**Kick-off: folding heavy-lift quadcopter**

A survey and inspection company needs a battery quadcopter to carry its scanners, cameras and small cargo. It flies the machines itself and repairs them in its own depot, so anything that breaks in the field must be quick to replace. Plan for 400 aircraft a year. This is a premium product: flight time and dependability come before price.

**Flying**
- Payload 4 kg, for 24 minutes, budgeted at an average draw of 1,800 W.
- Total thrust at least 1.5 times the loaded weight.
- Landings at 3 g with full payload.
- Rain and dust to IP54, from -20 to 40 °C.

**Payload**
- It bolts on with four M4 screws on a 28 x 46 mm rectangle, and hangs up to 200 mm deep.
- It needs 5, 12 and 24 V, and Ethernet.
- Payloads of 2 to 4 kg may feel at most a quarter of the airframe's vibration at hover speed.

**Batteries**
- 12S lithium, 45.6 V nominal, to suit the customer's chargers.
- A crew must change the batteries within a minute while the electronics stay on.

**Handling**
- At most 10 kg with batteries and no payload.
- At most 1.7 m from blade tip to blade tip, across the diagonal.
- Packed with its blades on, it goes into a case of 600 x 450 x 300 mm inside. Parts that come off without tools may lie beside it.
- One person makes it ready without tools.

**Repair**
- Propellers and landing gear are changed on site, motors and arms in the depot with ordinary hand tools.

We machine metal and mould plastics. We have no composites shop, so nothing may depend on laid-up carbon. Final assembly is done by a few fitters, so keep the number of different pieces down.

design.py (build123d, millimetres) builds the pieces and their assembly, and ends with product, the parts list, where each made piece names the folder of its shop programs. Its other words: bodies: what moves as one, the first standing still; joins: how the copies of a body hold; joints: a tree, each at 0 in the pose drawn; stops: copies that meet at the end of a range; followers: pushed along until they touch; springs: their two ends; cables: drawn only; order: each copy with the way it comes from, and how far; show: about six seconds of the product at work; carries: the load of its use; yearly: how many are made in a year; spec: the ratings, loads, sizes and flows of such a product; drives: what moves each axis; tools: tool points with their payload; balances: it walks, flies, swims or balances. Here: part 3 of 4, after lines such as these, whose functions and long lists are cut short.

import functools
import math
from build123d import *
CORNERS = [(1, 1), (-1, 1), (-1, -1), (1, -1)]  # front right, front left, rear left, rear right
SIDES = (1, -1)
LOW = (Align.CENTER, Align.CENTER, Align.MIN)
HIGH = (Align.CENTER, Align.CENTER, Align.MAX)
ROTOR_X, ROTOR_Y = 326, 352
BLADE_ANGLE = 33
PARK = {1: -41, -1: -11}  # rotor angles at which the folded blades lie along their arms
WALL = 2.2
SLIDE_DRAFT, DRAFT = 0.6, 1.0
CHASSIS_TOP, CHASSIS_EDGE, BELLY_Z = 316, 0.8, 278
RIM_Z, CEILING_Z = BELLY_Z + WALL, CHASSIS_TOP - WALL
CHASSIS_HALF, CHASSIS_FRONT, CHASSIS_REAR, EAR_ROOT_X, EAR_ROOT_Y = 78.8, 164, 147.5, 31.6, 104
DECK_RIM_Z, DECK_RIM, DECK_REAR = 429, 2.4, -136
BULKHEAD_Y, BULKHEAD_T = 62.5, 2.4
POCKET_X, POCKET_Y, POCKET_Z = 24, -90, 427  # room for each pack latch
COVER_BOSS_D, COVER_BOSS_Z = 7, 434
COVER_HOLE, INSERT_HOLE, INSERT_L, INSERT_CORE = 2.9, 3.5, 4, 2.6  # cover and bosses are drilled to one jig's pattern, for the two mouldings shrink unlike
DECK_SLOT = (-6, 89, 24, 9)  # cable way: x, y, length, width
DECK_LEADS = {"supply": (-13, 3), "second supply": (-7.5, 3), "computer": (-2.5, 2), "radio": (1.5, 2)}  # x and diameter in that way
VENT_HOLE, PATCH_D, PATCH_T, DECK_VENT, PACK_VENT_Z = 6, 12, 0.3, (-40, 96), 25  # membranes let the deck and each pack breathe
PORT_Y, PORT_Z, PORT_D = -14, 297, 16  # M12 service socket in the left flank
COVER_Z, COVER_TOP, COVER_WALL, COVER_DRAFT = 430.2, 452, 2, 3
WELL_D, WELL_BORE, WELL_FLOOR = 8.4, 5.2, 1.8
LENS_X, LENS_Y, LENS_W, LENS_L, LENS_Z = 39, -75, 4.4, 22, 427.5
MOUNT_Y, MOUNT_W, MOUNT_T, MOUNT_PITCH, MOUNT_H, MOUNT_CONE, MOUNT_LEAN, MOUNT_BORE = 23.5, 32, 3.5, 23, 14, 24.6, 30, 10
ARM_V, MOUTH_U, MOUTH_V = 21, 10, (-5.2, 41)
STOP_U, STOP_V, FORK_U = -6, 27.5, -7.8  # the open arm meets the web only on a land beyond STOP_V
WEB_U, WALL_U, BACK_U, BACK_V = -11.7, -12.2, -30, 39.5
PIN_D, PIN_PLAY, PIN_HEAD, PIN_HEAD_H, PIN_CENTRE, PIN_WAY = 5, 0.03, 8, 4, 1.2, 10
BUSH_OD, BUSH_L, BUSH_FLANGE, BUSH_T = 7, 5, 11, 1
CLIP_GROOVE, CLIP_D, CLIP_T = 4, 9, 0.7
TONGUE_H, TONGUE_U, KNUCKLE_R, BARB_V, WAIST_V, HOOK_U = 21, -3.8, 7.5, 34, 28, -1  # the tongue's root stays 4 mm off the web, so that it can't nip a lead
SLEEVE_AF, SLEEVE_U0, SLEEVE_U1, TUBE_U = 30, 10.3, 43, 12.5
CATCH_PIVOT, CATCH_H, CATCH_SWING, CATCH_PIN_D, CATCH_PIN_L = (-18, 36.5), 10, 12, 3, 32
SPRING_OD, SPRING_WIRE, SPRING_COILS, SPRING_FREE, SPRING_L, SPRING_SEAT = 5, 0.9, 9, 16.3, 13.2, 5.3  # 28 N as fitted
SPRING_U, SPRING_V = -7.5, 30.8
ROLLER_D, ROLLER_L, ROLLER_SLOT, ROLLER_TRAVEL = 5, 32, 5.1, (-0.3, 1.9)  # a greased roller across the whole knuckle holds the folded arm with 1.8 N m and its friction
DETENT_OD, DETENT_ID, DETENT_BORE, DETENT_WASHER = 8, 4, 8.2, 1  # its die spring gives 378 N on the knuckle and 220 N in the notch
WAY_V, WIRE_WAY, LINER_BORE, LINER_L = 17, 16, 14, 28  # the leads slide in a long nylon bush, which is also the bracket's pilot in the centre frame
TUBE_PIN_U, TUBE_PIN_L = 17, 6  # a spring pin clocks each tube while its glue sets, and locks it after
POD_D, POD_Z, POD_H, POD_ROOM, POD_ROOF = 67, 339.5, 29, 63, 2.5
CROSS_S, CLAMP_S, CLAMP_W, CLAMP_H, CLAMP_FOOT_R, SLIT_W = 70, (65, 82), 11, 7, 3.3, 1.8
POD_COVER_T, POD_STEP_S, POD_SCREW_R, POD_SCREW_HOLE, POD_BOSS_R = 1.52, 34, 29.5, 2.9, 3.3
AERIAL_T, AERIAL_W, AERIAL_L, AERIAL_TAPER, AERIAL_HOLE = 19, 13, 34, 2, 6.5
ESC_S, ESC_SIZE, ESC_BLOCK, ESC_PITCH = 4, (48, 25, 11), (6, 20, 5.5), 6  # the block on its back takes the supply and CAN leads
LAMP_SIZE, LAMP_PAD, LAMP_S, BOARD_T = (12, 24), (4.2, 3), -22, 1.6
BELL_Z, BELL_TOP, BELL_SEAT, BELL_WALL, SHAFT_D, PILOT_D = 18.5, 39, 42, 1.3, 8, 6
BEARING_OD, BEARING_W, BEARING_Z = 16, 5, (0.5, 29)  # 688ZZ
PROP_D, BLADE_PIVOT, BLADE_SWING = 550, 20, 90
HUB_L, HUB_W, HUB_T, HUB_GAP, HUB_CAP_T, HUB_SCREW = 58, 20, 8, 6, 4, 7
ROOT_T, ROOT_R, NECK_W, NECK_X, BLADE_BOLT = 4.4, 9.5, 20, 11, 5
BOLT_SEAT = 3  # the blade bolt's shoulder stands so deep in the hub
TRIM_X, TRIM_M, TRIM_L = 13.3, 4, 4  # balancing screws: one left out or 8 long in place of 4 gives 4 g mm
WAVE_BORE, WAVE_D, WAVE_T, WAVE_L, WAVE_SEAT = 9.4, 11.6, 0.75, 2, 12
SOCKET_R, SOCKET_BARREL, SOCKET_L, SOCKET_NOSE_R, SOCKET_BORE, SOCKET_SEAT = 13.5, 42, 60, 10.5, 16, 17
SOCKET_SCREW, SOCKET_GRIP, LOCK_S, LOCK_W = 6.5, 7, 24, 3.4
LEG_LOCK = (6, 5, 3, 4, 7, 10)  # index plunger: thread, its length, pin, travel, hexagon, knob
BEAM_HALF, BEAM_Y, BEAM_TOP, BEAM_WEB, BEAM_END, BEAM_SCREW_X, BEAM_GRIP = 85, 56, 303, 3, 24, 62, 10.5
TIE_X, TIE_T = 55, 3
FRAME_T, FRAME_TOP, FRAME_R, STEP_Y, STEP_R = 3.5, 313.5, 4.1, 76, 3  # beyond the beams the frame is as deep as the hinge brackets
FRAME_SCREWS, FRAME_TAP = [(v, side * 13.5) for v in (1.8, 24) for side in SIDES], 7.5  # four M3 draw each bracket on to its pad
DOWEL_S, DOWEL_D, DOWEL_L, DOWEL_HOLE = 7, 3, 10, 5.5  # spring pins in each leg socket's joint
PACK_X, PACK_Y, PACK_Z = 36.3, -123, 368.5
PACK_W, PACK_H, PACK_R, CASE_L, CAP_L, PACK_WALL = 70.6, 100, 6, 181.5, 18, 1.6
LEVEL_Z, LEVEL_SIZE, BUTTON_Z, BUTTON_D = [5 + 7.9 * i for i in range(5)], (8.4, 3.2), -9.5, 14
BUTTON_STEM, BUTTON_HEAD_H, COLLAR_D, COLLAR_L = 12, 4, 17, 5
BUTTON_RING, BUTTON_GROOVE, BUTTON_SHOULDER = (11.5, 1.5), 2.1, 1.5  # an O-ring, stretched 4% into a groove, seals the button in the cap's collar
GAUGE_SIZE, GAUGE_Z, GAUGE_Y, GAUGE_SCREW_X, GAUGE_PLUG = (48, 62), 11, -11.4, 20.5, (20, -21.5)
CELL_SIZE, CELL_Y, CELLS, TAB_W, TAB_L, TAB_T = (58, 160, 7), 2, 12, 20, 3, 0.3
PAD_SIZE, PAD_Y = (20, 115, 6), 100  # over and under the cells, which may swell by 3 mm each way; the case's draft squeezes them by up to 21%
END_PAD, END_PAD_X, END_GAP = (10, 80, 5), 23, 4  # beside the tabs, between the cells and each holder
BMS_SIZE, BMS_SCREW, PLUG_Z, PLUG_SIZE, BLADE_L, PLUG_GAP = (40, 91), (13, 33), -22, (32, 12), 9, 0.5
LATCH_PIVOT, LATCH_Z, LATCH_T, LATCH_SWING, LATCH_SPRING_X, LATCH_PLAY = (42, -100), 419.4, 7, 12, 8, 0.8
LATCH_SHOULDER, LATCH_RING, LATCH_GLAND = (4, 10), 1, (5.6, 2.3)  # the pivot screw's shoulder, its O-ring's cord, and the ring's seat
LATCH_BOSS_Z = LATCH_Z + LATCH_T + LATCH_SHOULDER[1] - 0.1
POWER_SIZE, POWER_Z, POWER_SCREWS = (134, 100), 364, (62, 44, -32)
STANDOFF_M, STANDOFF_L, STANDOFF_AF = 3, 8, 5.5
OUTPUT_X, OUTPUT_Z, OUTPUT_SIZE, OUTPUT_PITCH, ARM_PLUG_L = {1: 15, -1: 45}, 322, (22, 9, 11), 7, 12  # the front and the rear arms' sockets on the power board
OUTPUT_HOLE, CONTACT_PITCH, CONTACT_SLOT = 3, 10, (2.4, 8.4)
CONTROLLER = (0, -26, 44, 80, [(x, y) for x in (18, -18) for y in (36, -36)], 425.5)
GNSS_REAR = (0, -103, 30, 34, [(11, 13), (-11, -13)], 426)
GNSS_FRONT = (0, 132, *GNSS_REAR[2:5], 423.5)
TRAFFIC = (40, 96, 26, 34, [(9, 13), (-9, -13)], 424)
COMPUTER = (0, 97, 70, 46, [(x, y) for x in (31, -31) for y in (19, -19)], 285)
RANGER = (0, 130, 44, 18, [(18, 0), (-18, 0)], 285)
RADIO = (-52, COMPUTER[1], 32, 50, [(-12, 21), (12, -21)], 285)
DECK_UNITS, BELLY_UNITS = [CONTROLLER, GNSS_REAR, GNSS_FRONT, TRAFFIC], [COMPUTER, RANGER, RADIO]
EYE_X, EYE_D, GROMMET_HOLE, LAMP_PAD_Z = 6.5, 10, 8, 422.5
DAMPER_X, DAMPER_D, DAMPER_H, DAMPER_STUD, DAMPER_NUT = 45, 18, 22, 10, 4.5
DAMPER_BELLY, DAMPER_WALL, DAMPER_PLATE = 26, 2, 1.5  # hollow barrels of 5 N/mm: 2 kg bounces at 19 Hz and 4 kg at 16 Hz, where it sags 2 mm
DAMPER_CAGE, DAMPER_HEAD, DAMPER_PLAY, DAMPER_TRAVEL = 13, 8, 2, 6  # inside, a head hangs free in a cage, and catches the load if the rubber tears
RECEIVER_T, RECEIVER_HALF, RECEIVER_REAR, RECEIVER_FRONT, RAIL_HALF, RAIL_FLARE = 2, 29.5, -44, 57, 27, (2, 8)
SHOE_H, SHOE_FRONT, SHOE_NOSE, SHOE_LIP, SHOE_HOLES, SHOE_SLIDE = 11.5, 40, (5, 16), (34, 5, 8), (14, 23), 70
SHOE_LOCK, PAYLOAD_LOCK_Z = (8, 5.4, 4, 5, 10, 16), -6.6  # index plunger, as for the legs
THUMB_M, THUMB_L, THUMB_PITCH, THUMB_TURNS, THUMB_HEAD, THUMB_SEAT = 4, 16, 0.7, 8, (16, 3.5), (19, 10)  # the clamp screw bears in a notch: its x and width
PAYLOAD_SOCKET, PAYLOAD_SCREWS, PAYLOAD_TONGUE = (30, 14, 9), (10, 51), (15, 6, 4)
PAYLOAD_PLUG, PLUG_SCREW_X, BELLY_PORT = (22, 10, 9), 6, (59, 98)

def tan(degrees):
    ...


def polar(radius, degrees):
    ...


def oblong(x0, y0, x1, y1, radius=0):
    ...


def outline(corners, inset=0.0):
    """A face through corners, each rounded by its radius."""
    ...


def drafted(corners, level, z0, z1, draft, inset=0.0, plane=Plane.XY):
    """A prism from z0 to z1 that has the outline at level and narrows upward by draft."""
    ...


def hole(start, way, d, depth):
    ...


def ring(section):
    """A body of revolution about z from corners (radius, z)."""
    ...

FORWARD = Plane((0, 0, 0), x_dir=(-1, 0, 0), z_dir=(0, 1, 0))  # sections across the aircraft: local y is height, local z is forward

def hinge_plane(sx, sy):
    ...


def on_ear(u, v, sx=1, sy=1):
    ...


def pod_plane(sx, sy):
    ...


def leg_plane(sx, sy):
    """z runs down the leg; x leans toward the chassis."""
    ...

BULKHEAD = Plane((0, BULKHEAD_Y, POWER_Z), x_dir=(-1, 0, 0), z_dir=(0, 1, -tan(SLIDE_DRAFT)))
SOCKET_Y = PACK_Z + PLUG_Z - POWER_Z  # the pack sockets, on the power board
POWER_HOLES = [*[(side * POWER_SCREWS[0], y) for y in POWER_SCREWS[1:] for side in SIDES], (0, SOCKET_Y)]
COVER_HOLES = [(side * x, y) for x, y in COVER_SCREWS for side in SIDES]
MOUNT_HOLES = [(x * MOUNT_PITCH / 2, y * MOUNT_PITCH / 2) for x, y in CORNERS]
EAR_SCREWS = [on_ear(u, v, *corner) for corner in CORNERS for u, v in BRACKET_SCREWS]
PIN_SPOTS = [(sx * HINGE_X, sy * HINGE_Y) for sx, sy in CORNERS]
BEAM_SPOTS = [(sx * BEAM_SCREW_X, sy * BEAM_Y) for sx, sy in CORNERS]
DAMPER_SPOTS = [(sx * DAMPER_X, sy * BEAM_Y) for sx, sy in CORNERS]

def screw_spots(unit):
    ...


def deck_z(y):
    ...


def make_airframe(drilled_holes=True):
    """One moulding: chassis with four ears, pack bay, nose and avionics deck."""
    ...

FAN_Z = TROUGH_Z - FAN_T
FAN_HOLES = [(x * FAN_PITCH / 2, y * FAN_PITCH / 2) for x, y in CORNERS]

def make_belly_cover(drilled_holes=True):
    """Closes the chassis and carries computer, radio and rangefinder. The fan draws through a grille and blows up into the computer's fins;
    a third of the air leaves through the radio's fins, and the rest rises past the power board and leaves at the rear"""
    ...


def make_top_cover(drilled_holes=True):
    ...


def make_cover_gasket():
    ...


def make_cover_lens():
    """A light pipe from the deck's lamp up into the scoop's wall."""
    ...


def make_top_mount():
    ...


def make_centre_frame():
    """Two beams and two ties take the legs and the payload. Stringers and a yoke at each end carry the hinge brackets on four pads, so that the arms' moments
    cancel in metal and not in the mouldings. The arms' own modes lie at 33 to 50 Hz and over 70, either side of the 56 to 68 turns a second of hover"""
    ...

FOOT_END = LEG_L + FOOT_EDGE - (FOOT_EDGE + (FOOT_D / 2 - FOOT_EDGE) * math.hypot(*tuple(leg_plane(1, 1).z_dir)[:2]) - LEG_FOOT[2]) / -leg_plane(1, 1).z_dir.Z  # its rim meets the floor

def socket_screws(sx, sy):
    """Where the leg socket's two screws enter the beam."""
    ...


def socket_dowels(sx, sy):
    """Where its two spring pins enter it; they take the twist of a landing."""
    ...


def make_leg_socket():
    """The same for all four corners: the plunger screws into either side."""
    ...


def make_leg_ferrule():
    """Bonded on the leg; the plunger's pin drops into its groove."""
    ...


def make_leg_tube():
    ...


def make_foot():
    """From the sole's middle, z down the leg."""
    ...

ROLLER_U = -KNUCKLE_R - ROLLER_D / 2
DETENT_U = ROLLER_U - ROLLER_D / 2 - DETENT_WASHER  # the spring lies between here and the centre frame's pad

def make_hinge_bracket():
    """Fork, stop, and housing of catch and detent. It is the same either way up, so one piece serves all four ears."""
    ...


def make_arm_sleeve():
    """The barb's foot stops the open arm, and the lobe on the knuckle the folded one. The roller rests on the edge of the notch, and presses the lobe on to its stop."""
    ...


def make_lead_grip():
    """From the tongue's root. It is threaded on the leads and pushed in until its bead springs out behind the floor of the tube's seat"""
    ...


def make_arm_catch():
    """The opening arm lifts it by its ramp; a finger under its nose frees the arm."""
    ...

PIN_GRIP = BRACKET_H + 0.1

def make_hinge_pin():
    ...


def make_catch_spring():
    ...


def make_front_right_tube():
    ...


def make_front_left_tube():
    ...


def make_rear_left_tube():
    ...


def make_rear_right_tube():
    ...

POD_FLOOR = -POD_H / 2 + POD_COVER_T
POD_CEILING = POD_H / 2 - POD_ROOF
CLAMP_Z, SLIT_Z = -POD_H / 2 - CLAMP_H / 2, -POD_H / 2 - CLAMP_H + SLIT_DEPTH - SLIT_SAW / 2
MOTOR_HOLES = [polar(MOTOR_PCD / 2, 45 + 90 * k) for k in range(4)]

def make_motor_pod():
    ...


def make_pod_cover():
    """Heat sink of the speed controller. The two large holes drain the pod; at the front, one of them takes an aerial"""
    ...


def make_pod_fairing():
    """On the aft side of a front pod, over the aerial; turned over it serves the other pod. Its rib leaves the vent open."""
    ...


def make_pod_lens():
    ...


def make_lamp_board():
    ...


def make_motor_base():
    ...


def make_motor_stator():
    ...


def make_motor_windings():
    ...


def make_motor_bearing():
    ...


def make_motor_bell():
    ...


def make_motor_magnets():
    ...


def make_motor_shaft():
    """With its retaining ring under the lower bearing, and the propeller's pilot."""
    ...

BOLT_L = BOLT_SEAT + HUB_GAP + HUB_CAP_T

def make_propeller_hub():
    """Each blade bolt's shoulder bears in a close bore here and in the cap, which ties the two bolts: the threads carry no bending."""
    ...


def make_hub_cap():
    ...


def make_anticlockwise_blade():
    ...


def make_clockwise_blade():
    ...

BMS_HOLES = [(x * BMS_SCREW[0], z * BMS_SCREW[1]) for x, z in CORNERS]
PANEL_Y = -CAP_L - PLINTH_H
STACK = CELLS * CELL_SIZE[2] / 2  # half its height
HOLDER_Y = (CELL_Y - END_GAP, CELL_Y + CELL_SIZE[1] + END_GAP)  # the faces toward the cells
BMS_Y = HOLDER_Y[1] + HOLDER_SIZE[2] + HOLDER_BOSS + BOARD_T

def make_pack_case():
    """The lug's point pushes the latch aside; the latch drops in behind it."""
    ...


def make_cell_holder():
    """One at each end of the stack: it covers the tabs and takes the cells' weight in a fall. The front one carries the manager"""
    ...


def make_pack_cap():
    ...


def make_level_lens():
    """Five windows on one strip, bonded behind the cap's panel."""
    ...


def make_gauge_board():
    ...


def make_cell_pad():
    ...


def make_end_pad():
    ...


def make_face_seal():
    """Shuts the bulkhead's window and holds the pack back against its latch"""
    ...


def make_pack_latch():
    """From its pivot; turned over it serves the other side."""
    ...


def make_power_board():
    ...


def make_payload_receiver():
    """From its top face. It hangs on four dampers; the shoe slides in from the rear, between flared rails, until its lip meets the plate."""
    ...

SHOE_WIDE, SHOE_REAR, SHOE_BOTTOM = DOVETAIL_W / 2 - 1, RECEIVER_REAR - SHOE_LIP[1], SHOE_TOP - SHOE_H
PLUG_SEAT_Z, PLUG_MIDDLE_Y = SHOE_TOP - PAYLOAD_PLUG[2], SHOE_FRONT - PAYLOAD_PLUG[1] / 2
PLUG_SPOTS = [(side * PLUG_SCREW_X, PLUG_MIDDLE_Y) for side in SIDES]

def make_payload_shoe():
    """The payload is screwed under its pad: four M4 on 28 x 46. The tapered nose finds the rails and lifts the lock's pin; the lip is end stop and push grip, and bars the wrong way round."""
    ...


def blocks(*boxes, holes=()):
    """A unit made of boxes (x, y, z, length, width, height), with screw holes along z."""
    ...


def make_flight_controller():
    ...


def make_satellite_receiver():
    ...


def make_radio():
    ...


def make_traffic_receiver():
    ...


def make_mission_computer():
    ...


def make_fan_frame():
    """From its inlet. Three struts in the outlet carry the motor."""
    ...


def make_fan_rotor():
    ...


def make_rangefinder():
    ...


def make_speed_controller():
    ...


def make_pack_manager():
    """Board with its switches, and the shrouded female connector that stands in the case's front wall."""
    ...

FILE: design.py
ARM_PLUG_NOSES = {  # plus, minus and CAN: each fits only its own hole
    1: [(-3, -3.5), (3, -3.5), (3, 1.5), (1, 3.5), (-3, 3.5)], -1: [(-3, -3.5), (3, -3.5), (3, 3.5), (-1, 3.5), (-3, 1.5)],
    0: [(-3, -3.5), (3, -3.5), (3, 3.5), (0.8, 3.5), (0.8, 2.3), (-0.8, 2.3), (-0.8, 3.5), (-3, 3.5)]}


def make_pack_socket():
    """Two power blades and a signal tongue, soldered to the power board's back."""
    depth = BULKHEAD.from_local_coords((0, SOCKET_Y - PLUG_SIZE[1] / 2, BULKHEAD_T + STANDOFF_L)).Y - PACK_Y - CASE_L - PLUG_GAP
    return blocks((0, 0, -depth, *PLUG_SIZE, depth), *[(k * CONTACT_PITCH, 0, -depth - BLADE_L, 2.2, 8, BLADE_L) for k in (-1, 0, 1)], *[(k * CONTACT_PITCH, 0, 0, 2.2, 6, BOARD_T + 0.5) for k in SIDES])

def make_arm_socket():
    """Two power contacts with the CAN pair between them, each in a keyed hole of its own."""
    width, height, length = OUTPUT_SIZE
    with BuildPart() as socket:
        Box(width, height, length, align=LOW)
        for pole, nose in ARM_PLUG_NOSES.items():
            extrude(Pos(pole * OUTPUT_PITCH, 0, length) * outline(nose, -0.05), 3 - length, mode=Mode.SUBTRACT)
            extrude(Plane.YZ.offset(pole * OUTPUT_PITCH) * outline(oblong(-5, length - 6.2, -3.4, length - 3.95)), 2.1, both=True, mode=Mode.SUBTRACT)  # the plug's bead springs into this window
        add([hole((side * OUTPUT_PITCH, 0, 0), (0, 0, -1), OUTPUT_HOLE - 0.2, BOARD_T + 0.5) for side in SIDES])
    return socket.part


def make_arm_plug(pole):
    """From the socket's mouth. One for each lead, slim enough to pass the cable bush."""
    _, height, length = OUTPUT_SIZE
    with BuildPart() as plug:
        Box(OUTPUT_PITCH - 0.2, height, ARM_PLUG_L, align=LOW)
        extrude(outline(ARM_PLUG_NOSES[pole]), 3.5 - length)
        extrude(Plane.YZ * outline([(-3.4, -6), (-4, -4.8), (-4, -4), (-3.4, -4)]), 2, both=True)  # the latch's bead, with a ramp in front
    return plug.part


def make_cell():
    """A tab at each end, one folded down and one up. Every second cell lies reversed, so that the welded tabs chain all twelve in series."""
    end, half, knee = CELL_SIZE[1] / 2, CELL_SIZE[2] / 2, TAB_L / 3
    tab = [(end, TAB_T / 2), (end + knee, TAB_T / 2), (end + knee, TAB_T - half), (end + TAB_L, TAB_T - half), (end + TAB_L, -half), (end + knee - TAB_T, -half), (end + knee - TAB_T, -TAB_T / 2), (end, -TAB_T / 2)]
    with BuildPart() as cell:
        Box(*CELL_SIZE)
        chamfer(cell.edges().filter_by(Axis.Y), 1.2)
        for side in SIDES:
            extrude(Plane.YZ * outline([(side * y, side * z) for y, z in tab]), TAB_W / 2, both=True)
    return cell.part


BUTTON_H = GAUGE_Y - PANEL_Y + 0.8
GROOVE_Z = BUTTON_H - BUTTON_HEAD_H - BUTTON_GROOVE


def make_pack_button():
    """From the board. The shoulder behind the groove carries the O-ring into the collar."""
    stem, outer = BUTTON_STEM / 2, BUTTON_D / 2
    with BuildPart() as button:
        revolve(Plane.XZ * outline([(0, 0), (stem, 0), (stem, GROOVE_Z - BUTTON_SHOULDER), (outer, GROOVE_Z - BUTTON_SHOULDER, 0.4), (outer, GROOVE_Z), (stem, GROOVE_Z), (stem, GROOVE_Z + BUTTON_GROOVE),
                                    (outer, GROOVE_Z + BUTTON_GROOVE), (outer, BUTTON_H, 0.6), (5.5, BUTTON_H), (5, BUTTON_H - 0.4), (0, BUTTON_H - 0.4)]), Axis.Z)
    return button.part


def make_aerial():
    """A square, tapered stub on a stud."""
    with BuildPart() as aerial:
        add(drafted(oblong(-AERIAL_W / 2, -AERIAL_W / 2, AERIAL_W / 2, AERIAL_W / 2, 2), 0, -AERIAL_L, 0, -AERIAL_TAPER))
        Cylinder(3, 6, align=LOW)
    return aerial.part


def make_service_socket():
    """M12 panel socket with its dust cap."""
    with BuildPart() as socket:
        revolve(Plane.XZ * outline([(0, -15), (PORT_D / 2, -15), (PORT_D / 2, 0), (10, 0), (10, 3), (8.5, 3), (8.5, 4), (9.5, 4), (9.5, 9, 1.5), (0, 9)]), Axis.Z)
    return socket.part


BELLY_PLUG_DROP, BELLY_PLUG_REACH = 30, 24  # the lead's axis under the belly, and its exit from the socket's axis


def make_belly_socket():
    """M12 panel socket for the payload's lead."""
    return ring([(0, -15), (PORT_D / 2, -15), (PORT_D / 2, 0), (10, 0), (10, 3), (6, 3), (6, 10), (0, 10)])


def make_belly_plug():
    """Angled, with its coupling nut; the lead leaves along x."""
    with BuildPart() as plug:
        add(ring([(6, 4), (7.5, 4), (7.5, 14), (6, 14), (6, BELLY_PLUG_DROP + 5.5, 2), (0, BELLY_PLUG_DROP + 5.5), (0, 10), (6, 10)]))
        add(hole((0, 0, BELLY_PLUG_DROP), (1, 0, 0), 10, BELLY_PLUG_REACH))
    return plug.part


PAYLOAD_SOCKET_Y = SHOE_FRONT + PLUG_GAP  # its mating face
TONGUE_Z = -RECEIVER_T - PAYLOAD_SOCKET[2] / 2


def make_payload_socket():
    """From the receiver's top face, like the plug."""
    (width, length, height), (x, y) = PAYLOAD_SOCKET, PAYLOAD_SCREWS
    with BuildPart() as socket:
        with Locations((0, PAYLOAD_SOCKET_Y + length / 2, TONGUE_Z)):
            Box(width, length, height)
        with Locations((0, PAYLOAD_SOCKET_Y, TONGUE_Z)):
            Box(PAYLOAD_TONGUE[0] + 0.6, 2 * PAYLOAD_TONGUE[1], PAYLOAD_TONGUE[2] + 0.6, mode=Mode.SUBTRACT)
        add([hole((side * x, y, -RECEIVER_T), (0, 0, -1), 3, 5) for side in SIDES], mode=Mode.SUBTRACT)
    return socket.part


def make_payload_plug():
    """The payload's own lead leaves its back, and drops through the shoe's window."""
    with BuildPart() as plug:
        with Locations((0, SHOE_FRONT, TONGUE_Z)):
            Box(*PAYLOAD_TONGUE, align=(Align.CENTER, Align.MIN, Align.CENTER))
        chamfer(plug.faces().sort_by(Axis.Y)[-1].edges(), 1)
        with Locations((0, PLUG_MIDDLE_Y, PLUG_SEAT_Z)):
            Box(*PAYLOAD_PLUG, align=LOW)
        add([hole((x, y, PLUG_SEAT_Z), (0, 0, 1), 3, 5) for x, y in PLUG_SPOTS], mode=Mode.SUBTRACT)
    return plug.part


def make_plunger_body(lock):
    d, length, pin, _, flats, _ = lock
    with BuildPart() as body:
        Cylinder(d / 2, length, align=HIGH)
        with BuildSketch():
            RegularPolygon(flats / 2, 6, major_radius=False)
        extrude(amount=2.5)
        Cylinder(pin / 2 + 0.03, 20, mode=Mode.SUBTRACT)
    return body.part


def make_plunger_knob(lock):
    _, length, pin, travel, _, d = lock
    r, tip, top = pin / 2, -length - travel, 2.5 + 0.6 * d
    with BuildPart() as knob:
        revolve(Plane.XZ * outline([(0, tip), (r - 0.3, tip), (r, tip + 0.3), (r, 2.5), (d / 2 - 1, 2.5), (d / 2, top, 1.5), (0, top)]), Axis.Z)
    return knob.part


def make_detent_washer():
    return ring(oblong(DETENT_ID / 2, 0, DETENT_OD / 2, DETENT_WASHER))


def make_detent_spring():
    """As fitted with the arm open."""
    return ring(oblong(DETENT_ID / 2, 0, DETENT_OD / 2, DETENT_U - BACK_U))


def make_vent_patch():
    with BuildPart() as patch:
        Cylinder(PATCH_D / 2, PATCH_T, align=LOW)
    return patch.part


DAMPER_LIP_Z = -DAMPER_PLATE - 5.5  # the underside of the cage's lip


def make_damper_stud():
    """From the damper's upper face: stud, plate, and the stem with its head."""
    head, stem, z = DAMPER_HEAD / 2, 1.25, DAMPER_LIP_Z - DAMPER_TRAVEL
    return ring([(0, DAMPER_STUD), (1.5, DAMPER_STUD), (2, DAMPER_STUD - 0.5), (2, 0), (DAMPER_D / 2, 0), (DAMPER_D / 2, -DAMPER_PLATE), (stem, -DAMPER_PLATE), (stem, z), (head, z), (head, z - 1.2), (0, z - 1.2)])


def make_damper_rubber():
    rows = [(DAMPER_D / 2, -DAMPER_PLATE), (DAMPER_BELLY / 2, -DAMPER_H / 2), (DAMPER_D / 2, DAMPER_PLATE - DAMPER_H)]
    with BuildPart() as rubber:
        with BuildSketch(Plane.XZ):
            with BuildLine():
                outer, inner = (ThreePointArc(*[(r - wall, z) for r, z in rows]) for wall in (0, DAMPER_WALL))
                for end in (0, 1):
                    Line(outer @ end, inner @ end)
            make_face()
        revolve(axis=Axis.Z)
    return rubber.part


def make_damper_nut():
    """Plate, tapped boss and cage."""
    floor, boss, cage, lip = DAMPER_PLATE - DAMPER_H, DAMPER_NUT + 0.8 - DAMPER_H, DAMPER_HEAD / 2 + DAMPER_PLAY, 1.25 + DAMPER_PLAY
    return ring([(0, boss), (3.1, boss), (3.1, floor), (cage, floor), (cage, DAMPER_LIP_Z), (lip, DAMPER_LIP_Z), (lip, DAMPER_LIP_Z + 0.8), (DAMPER_CAGE / 2, DAMPER_LIP_Z + 0.8), (DAMPER_CAGE / 2, floor),
                 (DAMPER_D / 2, floor), (DAMPER_D / 2, -DAMPER_H), (2, -DAMPER_H), (2, DAMPER_NUT - DAMPER_H), (0, DAMPER_NUT - DAMPER_H)])


def make_grommet(panel):
    r, bore, rim, flange = GROMMET_HOLE / 2, 2.5, 6, 1.8
    return ring([(bore, -flange), (rim, -flange, 0.6), (rim, 0), (r, 0), (r, panel), (rim, panel), (rim, panel + flange, 0.6), (bore, panel + flange)])


def make_deck_seal():
    """Sealant, poured round the leads in the deck's cable way."""
    with BuildPart() as seal:
        for lap, height in ((-0.1, -WALL), (4, 1.5)):
            with BuildSketch():
                SlotOverall(DECK_SLOT[2] + lap, DECK_SLOT[3] + lap)
            extrude(amount=height)
        add([hole((x - DECK_SLOT[0], 0, -WALL), (0, 0, 1), d + 0.1, 2 * WALL) for x, d in DECK_LEADS.values()], mode=Mode.SUBTRACT)
    return seal.part


# ---------------------------------------------------------------- standard parts

def keyed(section, top, key, depth):
    """A screw with a hexagon socket."""
    with BuildPart() as screw:
        revolve(Plane.XZ * outline(section), Axis.Z)
        with BuildSketch(Plane.XY.offset(top)):
            RegularPolygon(key / 2, 6, major_radius=False)
        extrude(amount=-depth, mode=Mode.SUBTRACT)
    return screw.part


def shank(d, length):
    return [(0, -length), (0.38 * d, -length), (d / 2, 0.12 * d - length), (d / 2, 0)]


def make_cap_screw(d, length):
    head, key = {2.5: (4.5, 2), 3: (5.5, 2.5), 4: (7, 3)}[d]
    return keyed([*shank(d, length), (head / 2, 0), (head / 2, 0.9 * d), (head / 2 - 0.1 * d, d), (0, d)], d, key, 0.55 * d)


def make_button_screw(d, length):
    head, key, height = 1.9 * d, {2.5: 1.5, 3: 2, 4: 2.5}[d], 0.55 * d
    return keyed([*shank(d, length), (head / 2, 0), (head / 2, 0.15 * height), (0.4 * head, 0.62 * height), (0.21 * head, height), (0, height)], height, key, 0.6 * height)


def make_flanged_screw(d, length):
    flange, head, height = 2.3 * d, 1.73 * d, 0.55 * d
    return keyed([*shank(d, length), (flange / 2, 0), (flange / 2, 0.4 * height), (head / 2, 0.4 * height), (0.4 * head, 0.72 * height), (0.24 * head, height), (0, height)], height, 2, 0.6 * height)


def make_countersunk_screw(d, length):
    """From the top of its head."""
    return keyed([*shank(d, length)[:3], (d / 2, -0.62 * d), (1.12 * d, 0), (0, 0)], 0, 2, 0.37 * d)


def make_thumb_screw():
    d, height = THUMB_HEAD
    return ring([*shank(THUMB_M, THUMB_L), (d / 2, 0, 0.5), (d / 2, height, 0.5), (0, height)])


def make_shoulder_screw(d, length):
    """From the foot of the shoulder, which is ground 0.02 under size."""
    thread, reach, neck, head, height, key = {4: (3, 7, 1.5, 7, 3, 2), 5: (4, 6, 1, 9, 2, 2.5)}[d]
    r = d / 2 - 0.01
    return keyed([*shank(thread, reach)[:3], (thread / 2, -neck), (0.37 * thread, -neck), (0.37 * thread, 0), (r, 0), (r, length), (head / 2, length), (head / 2, length + height - 0.3),
                  (head / 2 - 0.3, length + height), (0, length + height)], length + height, key, 1.5)


def make_tapping_screw(d, length):
    head, height = 1.9 * d, 0.83 * d
    with BuildPart() as screw:
        revolve(Plane.XZ * outline([(0, -length), (0.1 * d, -length), (d / 2, 0.8 * d - length), (d / 2, 0), (head / 2, 0), (head / 2, 0.58 * height), (head / 3, height), (0, height)]), Axis.Z)
        with Locations((0, 0, height)):
            Box(0.9 * d, d / 4, height / 2, align=HIGH, mode=Mode.SUBTRACT)
            Box(d / 4, 0.9 * d, height / 2, align=HIGH, mode=Mode.SUBTRACT)
    return screw.part


def make_set_screw(d, length):
    return keyed([*shank(d, length), (0, 0)], 0, d / 2, 0.39 * d)


def make_hexagon(bore, flats, height, collar=0.0):
    """A nut; a lock nut has a round collar."""
    with BuildPart() as nut:
        with BuildSketch():
            RegularPolygon(flats / 2, 6, major_radius=False)
        extrude(amount=height - collar)
        Cylinder(flats / 2 - 0.15, height, align=LOW)
        Cylinder(bore / 2, height, align=LOW, mode=Mode.SUBTRACT)
    return nut.part


def make_standoff():
    with BuildPart() as standoff:
        Cylinder(0.59 * STANDOFF_AF, STANDOFF_L, align=LOW)
        chamfer(standoff.edges().filter_by(GeomType.CIRCLE), 0.08 * STANDOFF_AF)
        with BuildSketch():
            RegularPolygon(STANDOFF_AF / 2, 6, major_radius=False, rotation=30)
        extrude(amount=STANDOFF_L, mode=Mode.INTERSECT)
        Cylinder(STANDOFF_M / 2, STANDOFF_L, align=LOW, mode=Mode.SUBTRACT)
    return standoff.part


def make_wave_spring():
    wave = (WAVE_L - WAVE_T) / 2
    rims = [Edge.make_spline([Vector(*polar(d / 2, a), wave + polar(wave, 3 * a)[0]) for a in range(0, 360, 10)], periodic=True) for d in (WAVE_BORE, WAVE_D)]
    with BuildPart() as spring:
        add(Solid.extrude(Face.make_surface_from_curves(*rims), (0, 0, WAVE_T)))
    return spring.part


def make_o_ring(bore, cord):
    with BuildPart() as o_ring:
        Torus((bore + cord) / 2, cord / 2)
    return o_ring.part


def make_spring_pin(length):
    with BuildPart() as pin:
        Cylinder(DOWEL_D / 2, length)
        chamfer(pin.edges().filter_by(GeomType.CIRCLE), 0.6, 0.3)
        Cylinder(DOWEL_D / 2 - 0.6, length, mode=Mode.SUBTRACT)
        Box(0.36, DOWEL_D, length, align=(Align.CENTER, Align.MAX, Align.CENTER), mode=Mode.SUBTRACT)
    return pin.part


def make_cable_bush():
    inner, outer = LINER_BORE / 2, WIRE_WAY / 2 - 0.015
    return ring([(inner, 0, 0.6), (outer - 0.3, 0), (outer, 0.5), (outer, LINER_L - 0.5), (outer - 0.3, LINER_L), (inner, LINER_L, 0.6)])


def make_insert(d, length):
    return ring(oblong(d / 2, -length, d / 2 + 0.5, 0))


def make_flanged_bush():
    return ring([(PIN_D / 2 + 0.01, BUSH_T - BUSH_L), (BUSH_OD / 2 - 0.3, BUSH_T - BUSH_L), (BUSH_OD / 2, BUSH_T - BUSH_L + 0.5), (BUSH_OD / 2, 0), (BUSH_FLANGE / 2, 0), (BUSH_FLANGE / 2, BUSH_T), (PIN_D / 2 + 0.01, BUSH_T)])


def make_hinge_clip():
    with BuildPart() as clip:
        with BuildSketch():
            Circle(CLIP_D / 2)
            Circle(CLIP_GROOVE / 2, mode=Mode.SUBTRACT)
            add(outline([(0, -1.7), (2, -1.7), (CLIP_D / 2, -2.8), (CLIP_D / 2, 2.8), (2, 1.7), (0, 1.7)]), mode=Mode.SUBTRACT)
        extrude(amount=CLIP_T)
    return clip.part


def make_dowel_pin(d, length):
    r = d / 2
    return ring([(0, 0), (r - 0.3, 0), (r, 0.3), (r, length - 0.3), (r - 0.3, length), (0, length)])


# ---------------------------------------------------------------- places

def facing(point, way):
    """A place whose z points that way: a screw's head looks along it."""
    return Plane(point, z_dir=way).location


UP, DOWN, FORE, AFT = Vector(0, 0, 1), Vector(0, 0, -1), Vector(0, 1, 0), Vector(0, -1, 0)
FLIP = Rot(180, 0, 0)
HINGES = [hinge_plane(*corner) for corner in CORNERS]
PODS = [pod_plane(*corner) for corner in CORNERS]
LEGS = [leg_plane(*corner) for corner in CORNERS]
HANDS = [sx * sy for sx, sy in CORNERS]  # 1: the rotor turns anticlockwise, seen from above
MOTOR_Z = POD_Z + POD_H / 2
STATORS = [pod.offset(POD_H / 2).location for pod in PODS]
ROTORS = [Location((sx * ROTOR_X, sy * ROTOR_Y, MOTOR_Z), -sx * sy * BLADE_ANGLE) for sx, sy in CORNERS]
HUBS = [rotor * Pos(0, 0, BELL_SEAT) for rotor in ROTORS]
PIVOTS = [hub * Rot(0, 0, turn) * Pos(BLADE_PIVOT, 0, HUB_T) for hub in HUBS for turn in (0, 180)]
NEAR = [pod.y_dir * sx for pod, (sx, _) in zip(PODS, CORNERS)]  # the side of each pod that looks aft
POD_COVERS = [pod.location * Pos(0, 0, -POD_H / 2) * Rot(0, 0, 90 - 90 * sx) for pod, (sx, _) in zip(PODS, CORNERS)]
CLAMPS = [(pod.from_local_coords((s, 0, CLAMP_Z)), near) for pod, near in zip(PODS, NEAR) for s in CLAMP_S]
CROSSES = [(pod.from_local_coords((CROSS_S, 0, 0)), near) for pod, near in zip(PODS, NEAR)]
PACKS = [Pos(side * PACK_X, PACK_Y, PACK_Z) for side in SIDES]
BACKWARD = Plane((0, 0, 0), x_dir=(1, 0, 0), z_dir=AFT)
LATCH_AXES = [Vector(side * LATCH_PIVOT[0], LATCH_PIVOT[1], LATCH_Z + LATCH_T / 2) for side in SIDES]
LATCH_SEATS = [Vector(side * (LATCH_PIVOT[0] + LATCH_SPRING_X), POCKET_Y, LATCH_Z + LATCH_T / 2) for side in SIDES]
POWER_BACK = BULKHEAD.offset(BULKHEAD_T + STANDOFF_L)
POWER_FACE = POWER_BACK.offset(BOARD_T)
RECEIVER_Z = BELLY_Z - DAMPER_H
LOCK_WAYS = [*[leg.y_dir * math.copysign(1, -leg.y_dir.Z) for leg in LEGS], Vector(1, 0, 0)]
LOCK_SEATS = [*[leg.from_local_coords((0, 0, LOCK_S)) + way * SOCKET_R for leg, way in zip(LEGS, LOCK_WAYS)], Vector(RECEIVER_HALF, 0, RECEIVER_Z + PAYLOAD_LOCK_Z)]
BRACKET_SPRINGS = [[hinge.from_local_coords((u, SPRING_V, 0)) for u in (SPRING_U, SPRING_U - SPRING_L)] for hinge in HINGES]
DETENT_SPRINGS = [[hinge.from_local_coords((u, 0, 0)) for u in (BACK_U, DETENT_U)] for hinge in HINGES]
FAN = Pos(*COMPUTER[:2], FAN_Z)
OUTPUTS = [POWER_FACE.location * Pos(-sx * OUTPUT_X[sy], OUTPUT_Z - POWER_Z, 0) for sx, sy in CORNERS]
HOLDERS = [BACKWARD.offset(-HOLDER_Y[0]), FORWARD.offset(HOLDER_Y[1])]
THUMB_TIP = Vector(-THUMB_SEAT[0], 0, RECEIVER_Z + PAYLOAD_LOCK_Z)
BELLY_FACE = Plane((*BELLY_PORT, BELLY_Z), x_dir=AFT, z_dir=DOWN)
PORT_WAY = Vector(-1, 0, tan(DRAFT)).normalized()
PORT_FACE = Vector(-CHASSIS_HALF - (CHASSIS_TOP - PORT_Z) * tan(DRAFT), PORT_Y, PORT_Z)


def seat(unit):
    return Pos(unit[0], unit[1], unit[5])


if __name__ == "__main__":
    hinge_bracket, arm_sleeve, arm_catch, hinge_pin, catch_spring = make_hinge_bracket(), make_arm_sleeve(), make_arm_catch(), make_hinge_pin(), make_catch_spring()
    flanged_bush, hinge_clip, catch_pin, cable_bush = make_flanged_bush(), make_hinge_clip(), make_dowel_pin(CATCH_PIN_D, CATCH_PIN_L), make_cable_bush()
    motor_pod, pod_cover, pod_lens, lamp_board, speed_controller, aerial = make_motor_pod(), make_pod_cover(), make_pod_lens(), make_lamp_board(), make_speed_controller(), make_aerial()
    motor_base, motor_stator, motor_windings, motor_bearing = make_motor_base(), make_motor_stator(), make_motor_windings(), make_motor_bearing()
    motor_bell, motor_magnets, motor_shaft = make_motor_bell(), make_motor_magnets(), make_motor_shaft()
    propeller_hub, hub_cap, anticlockwise_blade, clockwise_blade = make_propeller_hub(), make_hub_cap(), make_anticlockwise_blade(), make_clockwise_blade()
    spring_pin, leg_socket, leg_ferrule, leg_tube, foot = make_spring_pin(DOWEL_L), make_leg_socket(), make_leg_ferrule(), make_leg_tube(), make_foot()
    plunger_body, plunger_knob, cover_lens, satellite_receiver = make_plunger_body(LEG_LOCK), make_plunger_knob(LEG_LOCK), make_cover_lens(), make_satellite_receiver()
    pack_case, pack_cap, level_lens, gauge_board, pack_button, pack_latch = make_pack_case(), make_pack_cap(), make_level_lens(), make_gauge_board(), make_pack_button(), make_pack_latch()
    cell, cell_pad, pack_manager, pack_socket, face_seal = make_cell(), make_cell_pad(), make_pack_manager(), make_pack_socket(), make_face_seal()
    cell_holder, end_pad, button_ring, vent_patch = make_cell_holder(), make_end_pad(), make_o_ring(*BUTTON_RING), make_vent_patch()
    detent_roller, detent_washer, detent_spring = make_dowel_pin(ROLLER_D, ROLLER_L), make_detent_washer(), make_detent_spring()
    lead_grip, tube_pin, pod_fairing = make_lead_grip(), make_spring_pin(TUBE_PIN_L), make_pod_fairing()
    frame_screw, trim_screw, fan_screw = make_cap_screw(3, 10), make_set_screw(TRIM_M, TRIM_L), make_tapping_screw(4.2, 9.5)
    arm_socket, service_nut, plug_screw = make_arm_socket(), make_hexagon(PORT_D, 19, 3), make_countersunk_screw(3, 6)
    plus_plug, minus_plug, signal_plug = make_arm_plug(1), make_arm_plug(-1), make_arm_plug(0)
    damper_stud, damper_rubber, damper_nut = make_damper_stud(), make_damper_rubber(), make_damper_nut()
    cover_screw, short_screw, hub_screw, leg_screw = make_cap_screw(2.5, 6), make_cap_screw(3, 6), make_cap_screw(3, 12), make_cap_screw(4, 16)
    pod_screw, board_screw, ear_screw, mount_screw = make_button_screw(2.5, 6), make_button_screw(3, 5), make_flanged_screw(3, 6), make_button_screw(3, 10)
    clamp_screw, cross_screw, damper_screw, tapping_screw = make_button_screw(3, 16), make_button_screw(3, 35), make_button_screw(4, 6), make_tapping_screw(2.2, 6.5)
    blade_bolt, latch_screw, latch_ring, wave_spring = make_shoulder_screw(BLADE_BOLT, BOLT_L), make_shoulder_screw(*LATCH_SHOULDER), make_o_ring(LATCH_SHOULDER[0], LATCH_RING), make_wave_spring()
    lock_nut, aerial_nut, standoff = make_hexagon(3, 5.5, 4, 1.6), make_hexagon(6, 10, 3), make_standoff()
    cover_insert, beam_insert = make_insert(2.5, INSERT_L), make_insert(4, 6)
    assembly = Compound(children=[
        Location() * make_airframe(),  # Airframe-1
        Location() * make_belly_cover(),  # Belly cover-1
        Location() * make_top_cover(),  # Top cover-1
        Pos(0, 0, DECK_RIM_Z) * make_cover_gasket(),  # Cover gasket-1
        *[Location((side * LENS_X, LENS_Y, LENS_Z), 90 - 90 * side) * cover_lens for side in SIDES],  # Cover lens
        Pos(0, MOUNT_Y, COVER_TOP) * make_top_mount(),  # Top mount-1
        *[Pos(x, MOUNT_Y + y, COVER_TOP + MOUNT_T) * mount_screw for x, y in MOUNT_HOLES],  # Mount screw
        *[Pos(x, y, COVER_BOSS_Z) * cover_insert for x, y in COVER_HOLES],  # Cover insert
        *[Pos(x, y, COVER_BOSS_Z + WELL_FLOOR) * cover_screw for x, y in COVER_HOLES],  # Cover screw
        *[hinge.location * hinge_bracket for hinge in HINGES],  # Hinge bracket
        *[Pos(x, y, CHASSIS_TOP) * ear_screw for x, y in EAR_SCREWS],  # Ear screw
        *[Pos(x, y, BELLY_Z) * FLIP * ear_screw for x, y in EAR_SCREWS],  # Ear screw
        *[hinge.location * arm_catch for hinge in HINGES],  # Arm catch
        *[Pos(*on_ear(*CATCH_PIVOT, *corner), RIM_Z) * catch_pin for corner in CORNERS],  # Catch pin
        *[facing(a, b - a) * catch_spring for a, b in BRACKET_SPRINGS],  # Catch spring
        *[Pos(x, y, CEILING_Z) * hinge_pin for x, y in PIN_SPOTS],  # Hinge pin
        *[Location((x, y, CEILING_Z - PIN_GRIP - CLIP_T - 0.025), 180 * (x > 0)) * hinge_clip for x, y in PIN_SPOTS],  # Hinge clip
        *[Pos(*on_ear(ROLLER_U, 0, *corner), RIM_Z) * detent_roller for corner in CORNERS],  # Detent roller
        *[facing(b, b - a) * detent_washer for a, b in DETENT_SPRINGS],  # Detent washer
        *[facing(a, b - a) * detent_spring for a, b in DETENT_SPRINGS],  # Detent spring
        *[hinge.location * arm_sleeve for hinge in HINGES],  # Arm sleeve
        *[facing(hinge.from_local_coords((TUBE_PIN_U, ARM_V + (TUBE_PIN_L - SLEEVE_AF) / 2, 0)), hinge.y_dir) * tube_pin for hinge in HINGES],  # Tube pin
        *[facing(hinge.origin + way * TONGUE_H / 2, way) * flanged_bush for hinge in HINGES for way in (UP, DOWN)],  # Flanged bush
        *[facing(hinge.from_local_coords((FORK_U, WAY_V, 0)), -hinge.x_dir) * cable_bush for hinge in HINGES],  # Cable bush
        *[hinge.location * Pos(TONGUE_U, WAY_V, 0) * Plane.YZ.location * lead_grip for hinge in HINGES],  # Lead grip
        Pos(HINGES[0].origin) * make_front_right_tube(),  # Front right tube-1
        Pos(HINGES[1].origin) * make_front_left_tube(),  # Front left tube-1
        Pos(HINGES[2].origin) * make_rear_left_tube(),  # Rear left tube-1
        Pos(HINGES[3].origin) * make_rear_right_tube(),  # Rear right tube-1
        *[pod.location * motor_pod for pod in PODS],  # Motor pod
        *[PODS[k].location * Rot(180 * k, 0, 0) * pod_fairing for k in (0, 1)],  # Pod fairing
        *[facing(p + way * CLAMP_W / 2, way) * clamp_screw for p, way in CLAMPS],  # Clamp screw
        *[facing(p + way * POD_H / 2, way) * cross_screw for p, way in CROSSES],  # Cross screw
        *[facing(p - way * CLAMP_W / 2, -way) * lock_nut for p, way in CLAMPS],  # Lock nut
        *[facing(p - way * POD_H / 2, -way) * lock_nut for p, way in CROSSES],  # Lock nut
        *[Pos(x, MOUNT_Y + y, COVER_TOP - COVER_WALL) * FLIP * lock_nut for x, y in MOUNT_HOLES],  # Lock nut
        *[pod.offset(POD_FLOOR).location * pod_lens for pod in PODS[:2]],  # Front lens
        *[pod.offset(POD_FLOOR).location * pod_lens for pod in PODS[2:]],  # Rear lens
        *[pod.location * Pos(LAMP_S, 0, POD_CEILING) * FLIP * lamp_board for pod in PODS],  # Lamp board
        *[Location((side * LENS_X, LENS_Y, LAMP_PAD_Z), 90 + 90 * side) * lamp_board for side in SIDES],  # Lamp board
        *[place * pod_cover for place in POD_COVERS],  # Pod cover
        *[place * Pos(0, side * POD_SCREW_R, 0) * FLIP * pod_screw for place in POD_COVERS for side in SIDES],  # Pod screw

        *[pod.location * Pos(ESC_S, 0, POD_FLOOR) * speed_controller for pod in PODS],  # Speed controller
        *[place * Pos(0, AERIAL_T, 0) * aerial for place in POD_COVERS[:2]],  # Aerial
        *[place * Pos(0, AERIAL_T, POD_COVER_T) * aerial_nut for place in POD_COVERS[:2]],  # Aerial nut
        *[place * motor_base for place in STATORS],  # Motor base
        *[place * motor_stator for place in STATORS],  # Motor stator
        *[place * motor_windings for place in STATORS],  # Motor windings
        *[place * Pos(0, 0, z) * motor_bearing for place in STATORS for z in BEARING_Z],  # Motor bearing
        *[place * motor_bell for place in ROTORS],  # Motor bell
        *[place * motor_magnets for place in ROTORS],  # Motor magnets
        *[place * motor_shaft for place in ROTORS],  # Motor shaft
        *[pod.location * Pos(x, y, POD_CEILING) * FLIP * short_screw for pod in PODS for x, y in MOTOR_HOLES],  # Short screw
        *[place * propeller_hub for place in HUBS],  # Propeller hub
        *[place * Pos(0, 0, HUB_T + HUB_GAP) * hub_cap for place in HUBS],  # Hub cap
        *[place * Pos(side * HUB_SCREW, 0, HUB_T) * hub_screw for place in HUBS for side in SIDES],  # Hub screw
        *[place * Pos(side * TRIM_X, 0, (HUB_T - TRIM_L) / 2) * FLIP * trim_screw for place in HUBS for side in SIDES],  # Trim screw
        *[place * Pos(0, 0, BUSH_T) * FLIP * flanged_bush for place in PIVOTS],  # Flanged bush
        *[PIVOTS[k] * Pos(0, 0, BUSH_T + ROOT_T / 2) * anticlockwise_blade for k in (0, 1, 4, 5)],  # Anticlockwise blade
        *[PIVOTS[k] * Pos(0, 0, BUSH_T + ROOT_T / 2) * clockwise_blade for k in (2, 3, 6, 7)],  # Clockwise blade
        *[place * Pos(0, 0, BUSH_T + ROOT_T) * wave_spring for place in PIVOTS],  # Wave spring
        *[place * Pos(0, 0, -BOLT_SEAT) * blade_bolt for place in PIVOTS],  # Blade bolt
        Location() * make_centre_frame(),  # Centre frame-1
        *[facing(hinge.from_local_coords((BACK_U - FRAME_T, v, z)), -hinge.x_dir) * frame_screw for hinge in HINGES for v, z in FRAME_SCREWS],  # Frame screw
        facing((-TIE_X - TIE_T / 2, PORT_Y, PORT_Z), (1, 0, 0)) * make_grommet(TIE_T),  # Frame grommet-1
        *[facing(p, (sx, 0, 0)) * spring_pin for sx, sy in CORNERS for p in socket_dowels(sx, sy)],  # Spring pin
        *[Pos(x, y, BEAM_TOP) * FLIP * beam_insert for x, y in BEAM_SPOTS],  # Beam insert
        *[leg.location * leg_socket for leg in LEGS],  # Leg socket
        *[facing(p + Vector(sx * SOCKET_GRIP, 0, 0), (sx, 0, 0)) * leg_screw for sx, sy in CORNERS for p in socket_screws(sx, sy)],  # Leg screw
        *[Pos(x, y, BEAM_TOP - BEAM_GRIP) * FLIP * leg_screw for x, y in BEAM_SPOTS],  # Leg screw
        *[facing(p, way) * plunger_body for p, way in zip(LOCK_SEATS[:4], LOCK_WAYS)],  # Plunger body
        *[facing(p, way) * plunger_knob for p, way in zip(LOCK_SEATS[:4], LOCK_WAYS)],  # Plunger knob
        *[leg.location * leg_ferrule for leg in LEGS],  # Leg ferrule
        *[leg.location * leg_tube for leg in LEGS],  # Leg tube
        *[leg.offset(FOOT_END).location * foot for leg in LEGS],  # Foot
        *[pack * pack_case for pack in PACKS],  # Pack case
        *[pack * pack_cap for pack in PACKS],  # Pack cap
        *[pack * BACKWARD.offset(-PANEL_Y - PACK_WALL).location * level_lens for pack in PACKS],  # Level lens
        *[pack * Pos(0, GAUGE_Y + BOARD_T, GAUGE_Z) * BACKWARD.location * gauge_board for pack in PACKS],  # Gauge board
        *[pack * facing((0, GAUGE_Y, BUTTON_Z), AFT) * pack_button for pack in PACKS],  # Pack button
        *[pack * facing((0, GAUGE_Y - GROOVE_Z - BUTTON_GROOVE / 2, BUTTON_Z), AFT) * button_ring for pack in PACKS],  # Button ring
        *[pack * Pos(0, CELL_Y + CELL_SIZE[1] / 2, (k + 0.5) * CELL_SIZE[2] - STACK) * Rot(0, 180 * k, 0) * cell for pack in PACKS for k in range(CELLS)],  # Cell
        *[pack * Pos(0, PAD_Y, z) * cell_pad for pack in PACKS for z in (-STACK - PAD_SIZE[2], STACK)],  # Cell pad
        *[pack * holder.location * cell_holder for pack in PACKS for holder in HOLDERS],  # Cell holder
        *[pack * holder.location * Pos(side * END_PAD_X, 0, 0) * FLIP * end_pad for pack in PACKS for holder in HOLDERS for side in SIDES],  # End pad
        *[pack * facing((0, CASE_L, PACK_VENT_Z), FORE) * vent_patch for pack in PACKS],  # Vent patch
        Pos(*DECK_VENT, deck_z(DECK_VENT[1])) * Rot(-SLIDE_DRAFT, 0, 0) * vent_patch,  # Vent patch-3
        *[pack * FORWARD.offset(BMS_Y).location * pack_manager for pack in PACKS],  # Pack manager
        *[pack * FORWARD.offset(CASE_L).location * Pos(0, PLUG_Z) * face_seal for pack in PACKS],  # Face seal
        *[pack * facing((x, BMS_Y, z), FORE) * tapping_screw for pack in PACKS for x, z in BMS_HOLES],  # Tapping screw
        *[pack * facing((side * GAUGE_SCREW_X, GAUGE_Y + BOARD_T, GAUGE_Z), FORE) * tapping_screw for pack in PACKS for side in SIDES],  # Tapping screw
        *[Pos(p) * Rot(0, 90 - 90 * side, 0) * pack_latch for p, side in zip(LATCH_AXES, SIDES)],  # Pack latch
        *[Pos(p + UP * LATCH_T / 2) * latch_screw for p in LATCH_AXES],  # Latch screw
        *[Pos(p.X, p.Y, LATCH_BOSS_Z - LATCH_GLAND[1] + LATCH_RING / 2) * latch_ring for p in LATCH_AXES],  # Latch ring
        *[facing(p, AFT) * catch_spring for p in LATCH_SEATS],  # Catch spring
        POWER_BACK.location * make_power_board(),  # Power board-1
        *[POWER_BACK.location * Pos(side * PACK_X, SOCKET_Y, 0) * pack_socket for side in SIDES],  # Pack socket
        *[place * arm_socket for place in OUTPUTS],  # Arm socket
        *[place * Pos(OUTPUT_PITCH, 0, OUTPUT_SIZE[2]) * plus_plug for place in OUTPUTS],  # Plus plug
        *[place * Pos(-OUTPUT_PITCH, 0, OUTPUT_SIZE[2]) * minus_plug for place in OUTPUTS],  # Minus plug
        *[place * Pos(0, 0, OUTPUT_SIZE[2]) * signal_plug for place in OUTPUTS],  # Signal plug
        *[BULKHEAD.location * Pos(x, y, BULKHEAD_T) * standoff for x, y in POWER_HOLES],  # Standoff
        *[POWER_FACE.location * Pos(x, y, 0) * board_screw for x, y in POWER_HOLES],  # Board screw
        *[BULKHEAD.location * Pos(x, y, 0) * FLIP * ear_screw for x, y in POWER_HOLES],  # Ear screw
        seat(CONTROLLER) * make_flight_controller(),  # Flight controller-1
        *[seat(unit) * satellite_receiver for unit in (GNSS_REAR, GNSS_FRONT)],  # Satellite receiver
        seat(RADIO) * make_radio(),  # Radio-1
        seat(TRAFFIC) * make_traffic_receiver(),  # Traffic receiver-1
        seat(COMPUTER) * make_mission_computer(),  # Mission computer-1
        seat(RANGER) * make_rangefinder(),  # Rangefinder-1
        FAN * make_fan_frame(),  # Fan frame-1
        FAN * make_fan_rotor(),  # Fan rotor-1
        *[FAN * Pos(x, y, -WALL) * FLIP * fan_screw for x, y in FAN_HOLES],  # Fan screw
        Pos(*DECK_SLOT[:2], deck_z(DECK_SLOT[1])) * Rot(-SLIDE_DRAFT, 0, 0) * make_deck_seal(),  # Deck seal-1
        *[Pos(x, y, unit[5] + BOARD_T) * tapping_screw for unit in DECK_UNITS + BELLY_UNITS for x, y in screw_spots(unit)],  # Tapping screw
        facing(PORT_FACE, PORT_WAY) * make_service_socket(),  # Service socket-1
        facing(PORT_FACE - PORT_WAY * WALL, -PORT_WAY) * service_nut,  # Service nut-1
        Pos(*BELLY_PORT, RIM_Z) * service_nut,  # Service nut-2
        BELLY_FACE.location * make_belly_socket(),  # Belly socket-1
        BELLY_FACE.location * make_belly_plug(),  # Belly plug-1
        *[Pos(x, y, BELLY_Z) * damper_stud for x, y in DAMPER_SPOTS],  # Damper stud
        *[Pos(x, y, BELLY_Z) * damper_rubber for x, y in DAMPER_SPOTS],  # Damper rubber
        *[Pos(x, y, BELLY_Z) * damper_nut for x, y in DAMPER_SPOTS],  # Damper nut
        *[Pos(x, y, RECEIVER_Z - RECEIVER_T) * FLIP * damper_screw for x, y in DAMPER_SPOTS],  # Damper screw
        Pos(0, 0, RECEIVER_Z) * make_payload_receiver(),  # Payload receiver-1
        Pos(0, 0, RECEIVER_Z) * make_payload_socket(),  # Payload socket-1
        *[Pos(side * PAYLOAD_SCREWS[0], PAYLOAD_SCREWS[1], RECEIVER_Z) * short_screw for side in SIDES],  # Short screw
        facing(LOCK_SEATS[4], LOCK_WAYS[4]) * make_plunger_body(SHOE_LOCK),  # Lock body-1
        facing(LOCK_SEATS[4], LOCK_WAYS[4]) * make_plunger_knob(SHOE_LOCK),  # Lock knob-1
        facing(THUMB_TIP - LOCK_WAYS[4] * THUMB_L, -LOCK_WAYS[4]) * make_thumb_screw(),  # Thumb screw-1
        Pos(0, 0, RECEIVER_Z) * make_payload_shoe(),  # Payload shoe-1
        Pos(0, 0, RECEIVER_Z) * make_payload_plug(),  # Payload plug-1
        *[Pos(x, y, RECEIVER_Z + SHOE_BOTTOM) * FLIP * plug_screw for x, y in PLUG_SPOTS],  # Plug screw
    ])


# ---------------------------------------------------------------- product

def copies(name, first, count=1):
    return [f"{name}-{k}" for k in range(first, first + count)]


def share(name, k, each):
    """The copies of a piece that belong to the k-th limb or pack."""
    return copies(name, each * (k - 1) + 1, each)


def made(name, material, finish, **more):
    return {name: {"folder": name.lower().replace(" ", "_"), "material": material, "finish": finish, **more}}


def bought(name, what, material, finish, grams, **more):
    return {name: {"bought": what, "material": material, "finish": finish, "grams": grams, **more}}


def thread(male, d, pitch, start, end):
    return {"male": male, "d": d, "pitch": pitch, "from": list(start), "to": list(end)}


def put(names, way, travel, **more):
    return {"put": [names] if isinstance(names, str) else names, "from": [round(v, 5) for v in way], "travel": travel, **more}


def group(name, *steps):
    return {"group": name, "steps": list(steps)}


def joint(name, kind, on, moves, at, axis, **more):
    return {"name": name, "type": kind, "on": on, "moves": moves, "at": list(at), "axis": list(axis), **more}


def cable(d, colour, *corners):
    """A lead through corners (body, point), each rounded to a little over three diameters unless it gives its own radius."""
    points, through = [Vector(corner[1]) for corner in corners], []
    for k, (body, _, *own) in enumerate(corners):
        before, after = ((points[b] - points[a]).normalized() for a, b in ((max(k - 1, 0), max(k, 1)), (min(k, len(points) - 2), min(k + 1, len(points) - 1))))
        reach = (own[0] if own else 3.4 * d) * tan(before.get_angle(after) / 2)
        marks = [(points[k] - before * reach, before), (points[k] + after * reach, after)] if reach > 0.3 else [(points[k], after)]
        through += [[body, [round(v, 2) for v in p], [round(v, 4) for v in way]] for p, way in marks]
    return {"d": d, "finish": f"{colour} rubber", "through": through}


def fixed(body, *points):
    return [(body, point) for point in points]


ARMS = ["front right", "front left", "rear left", "rear right"]
TUBES = [f"{arm.capitalize()} tube-1" for arm in ARMS]
BLADES = [f"{kind} blade-{n}" for pair in ((1, 2), (3, 4)) for kind in ("Anticlockwise", "Clockwise") for n in pair]
POD_LENSES = [*copies("Front lens", 1, 2), *copies("Rear lens", 1, 2)]
PACK_SIDES = ["right", "left"]
PARKED = {f"{arm} rotor": PARK[sy] for arm, (_, sy) in zip(ARMS, CORNERS)}
BLADES_FOLDED = {f"{arm} blade {n}": way * sy * BLADE_SWING for arm, (_, sy) in zip(ARMS, CORNERS) for n, way in ((1, -1), (2, 1))}
NYLON, ALLOY, HARD_ALLOY, BLACK, RED = "PA6-GF30", "aluminium 6061-T6", "aluminium 7075-T6", "#17181a anodised aluminium", "#d8322e anodised aluminium"
MOTOR = "brushless outrunner motor 6010, 150 KV, 12S, 16 A, 32 A peak, shaft 8"
PLUNGER, LOCK = "mini index plunger M6, pin 3, travel 4, red knob", "mini index plunger M8 x 0.75, pin 4, travel 5, red knob"
COOLER = "sealed axial fan 40 x 40 x 20, IP68, 12 V 1.2 W, 15 m3/h"
ARM_CONNECTOR = "keyed, latching connector set, 2 contacts 60 V 45 A and 2 signal contacts, board socket and three single lead plugs"
DAMPER = "fail-safe hollow silicone gimbal isolator 26 x 22, 5 N/mm, for hanging loads to 12 N, stop at 6 mm, M4 stud and tapped hole"

pieces = {
    **made("Airframe", NYLON, "#232528 plastic"), **made("Belly cover", NYLON, "#232528 plastic"), **made("Top cover", "ASA", "#3b4249 plastic"),
    **made("Cover gasket", "foam", "black foam"), **made("Cover lens", "acrylic", "#dff5a8 plastic"), **made("Top mount", ALLOY, "#2a2d31 anodised aluminium"),
    **made("Hinge bracket", ALLOY, BLACK), **made("Arm sleeve", HARD_ALLOY, BLACK), **made("Arm catch", HARD_ALLOY, RED),
    **made("Hinge pin", "stainless steel 420", "stainless steel"),  # bar that comes tempered to 30 HRC, yield 700 MPa
    **made("Catch spring", "stainless steel 304", "stainless steel"),
    **{name: entry for tube in TUBES for name, entry in made(tube[:-2], ALLOY, BLACK).items()},
    **made("Motor pod", ALLOY, BLACK), **made("Pod cover", "aluminium 5052-H32", BLACK),
    **made("Front lens", "PC", "#dff5a8 plastic", folder="pod_lens"), **made("Rear lens", "PC", "#ff3a22 plastic", folder="pod_lens"),
    **made("Lamp board", "FR4", "white plastic"), **made("Gauge board", "FR4", "green plastic"), **made("Power board", "FR4", "green plastic"),
    **made("Propeller hub", HARD_ALLOY, BLACK), **made("Hub cap", ALLOY, BLACK), **made("Pod fairing", "PA12", "#1b1c1e plastic"),
    **made("Anticlockwise blade", NYLON, "#2b2d31 plastic"), **made("Clockwise blade", NYLON, "#2b2d31 plastic"),
    **made("Centre frame", ALLOY, BLACK), **made("Leg socket", ALLOY, "#26282b anodised aluminium"), **made("Leg ferrule", ALLOY, BLACK),
    **made("Foot", "rubber EPDM", "black rubber"), **made("Lead grip", "rubber EPDM", "black rubber"), **made("Leg tube", HARD_ALLOY, BLACK),
    **made("Pack case", "PC-ABS V0", "#121314 plastic"), **made("Pack cap", "PC-ABS V0", "#121314 plastic"), **made("Level lens", "PC", "#8fd89a plastic"),
    **made("Pack latch", ALLOY, RED), **made("Cell pad", "foam", "dark grey foam"), **made("Face seal", "foam", "black foam"),  # closed-cell EPDM foam
    **made("Cell holder", "PC-ABS V0", "#121314 plastic"), **made("End pad", "foam", "dark grey foam"),
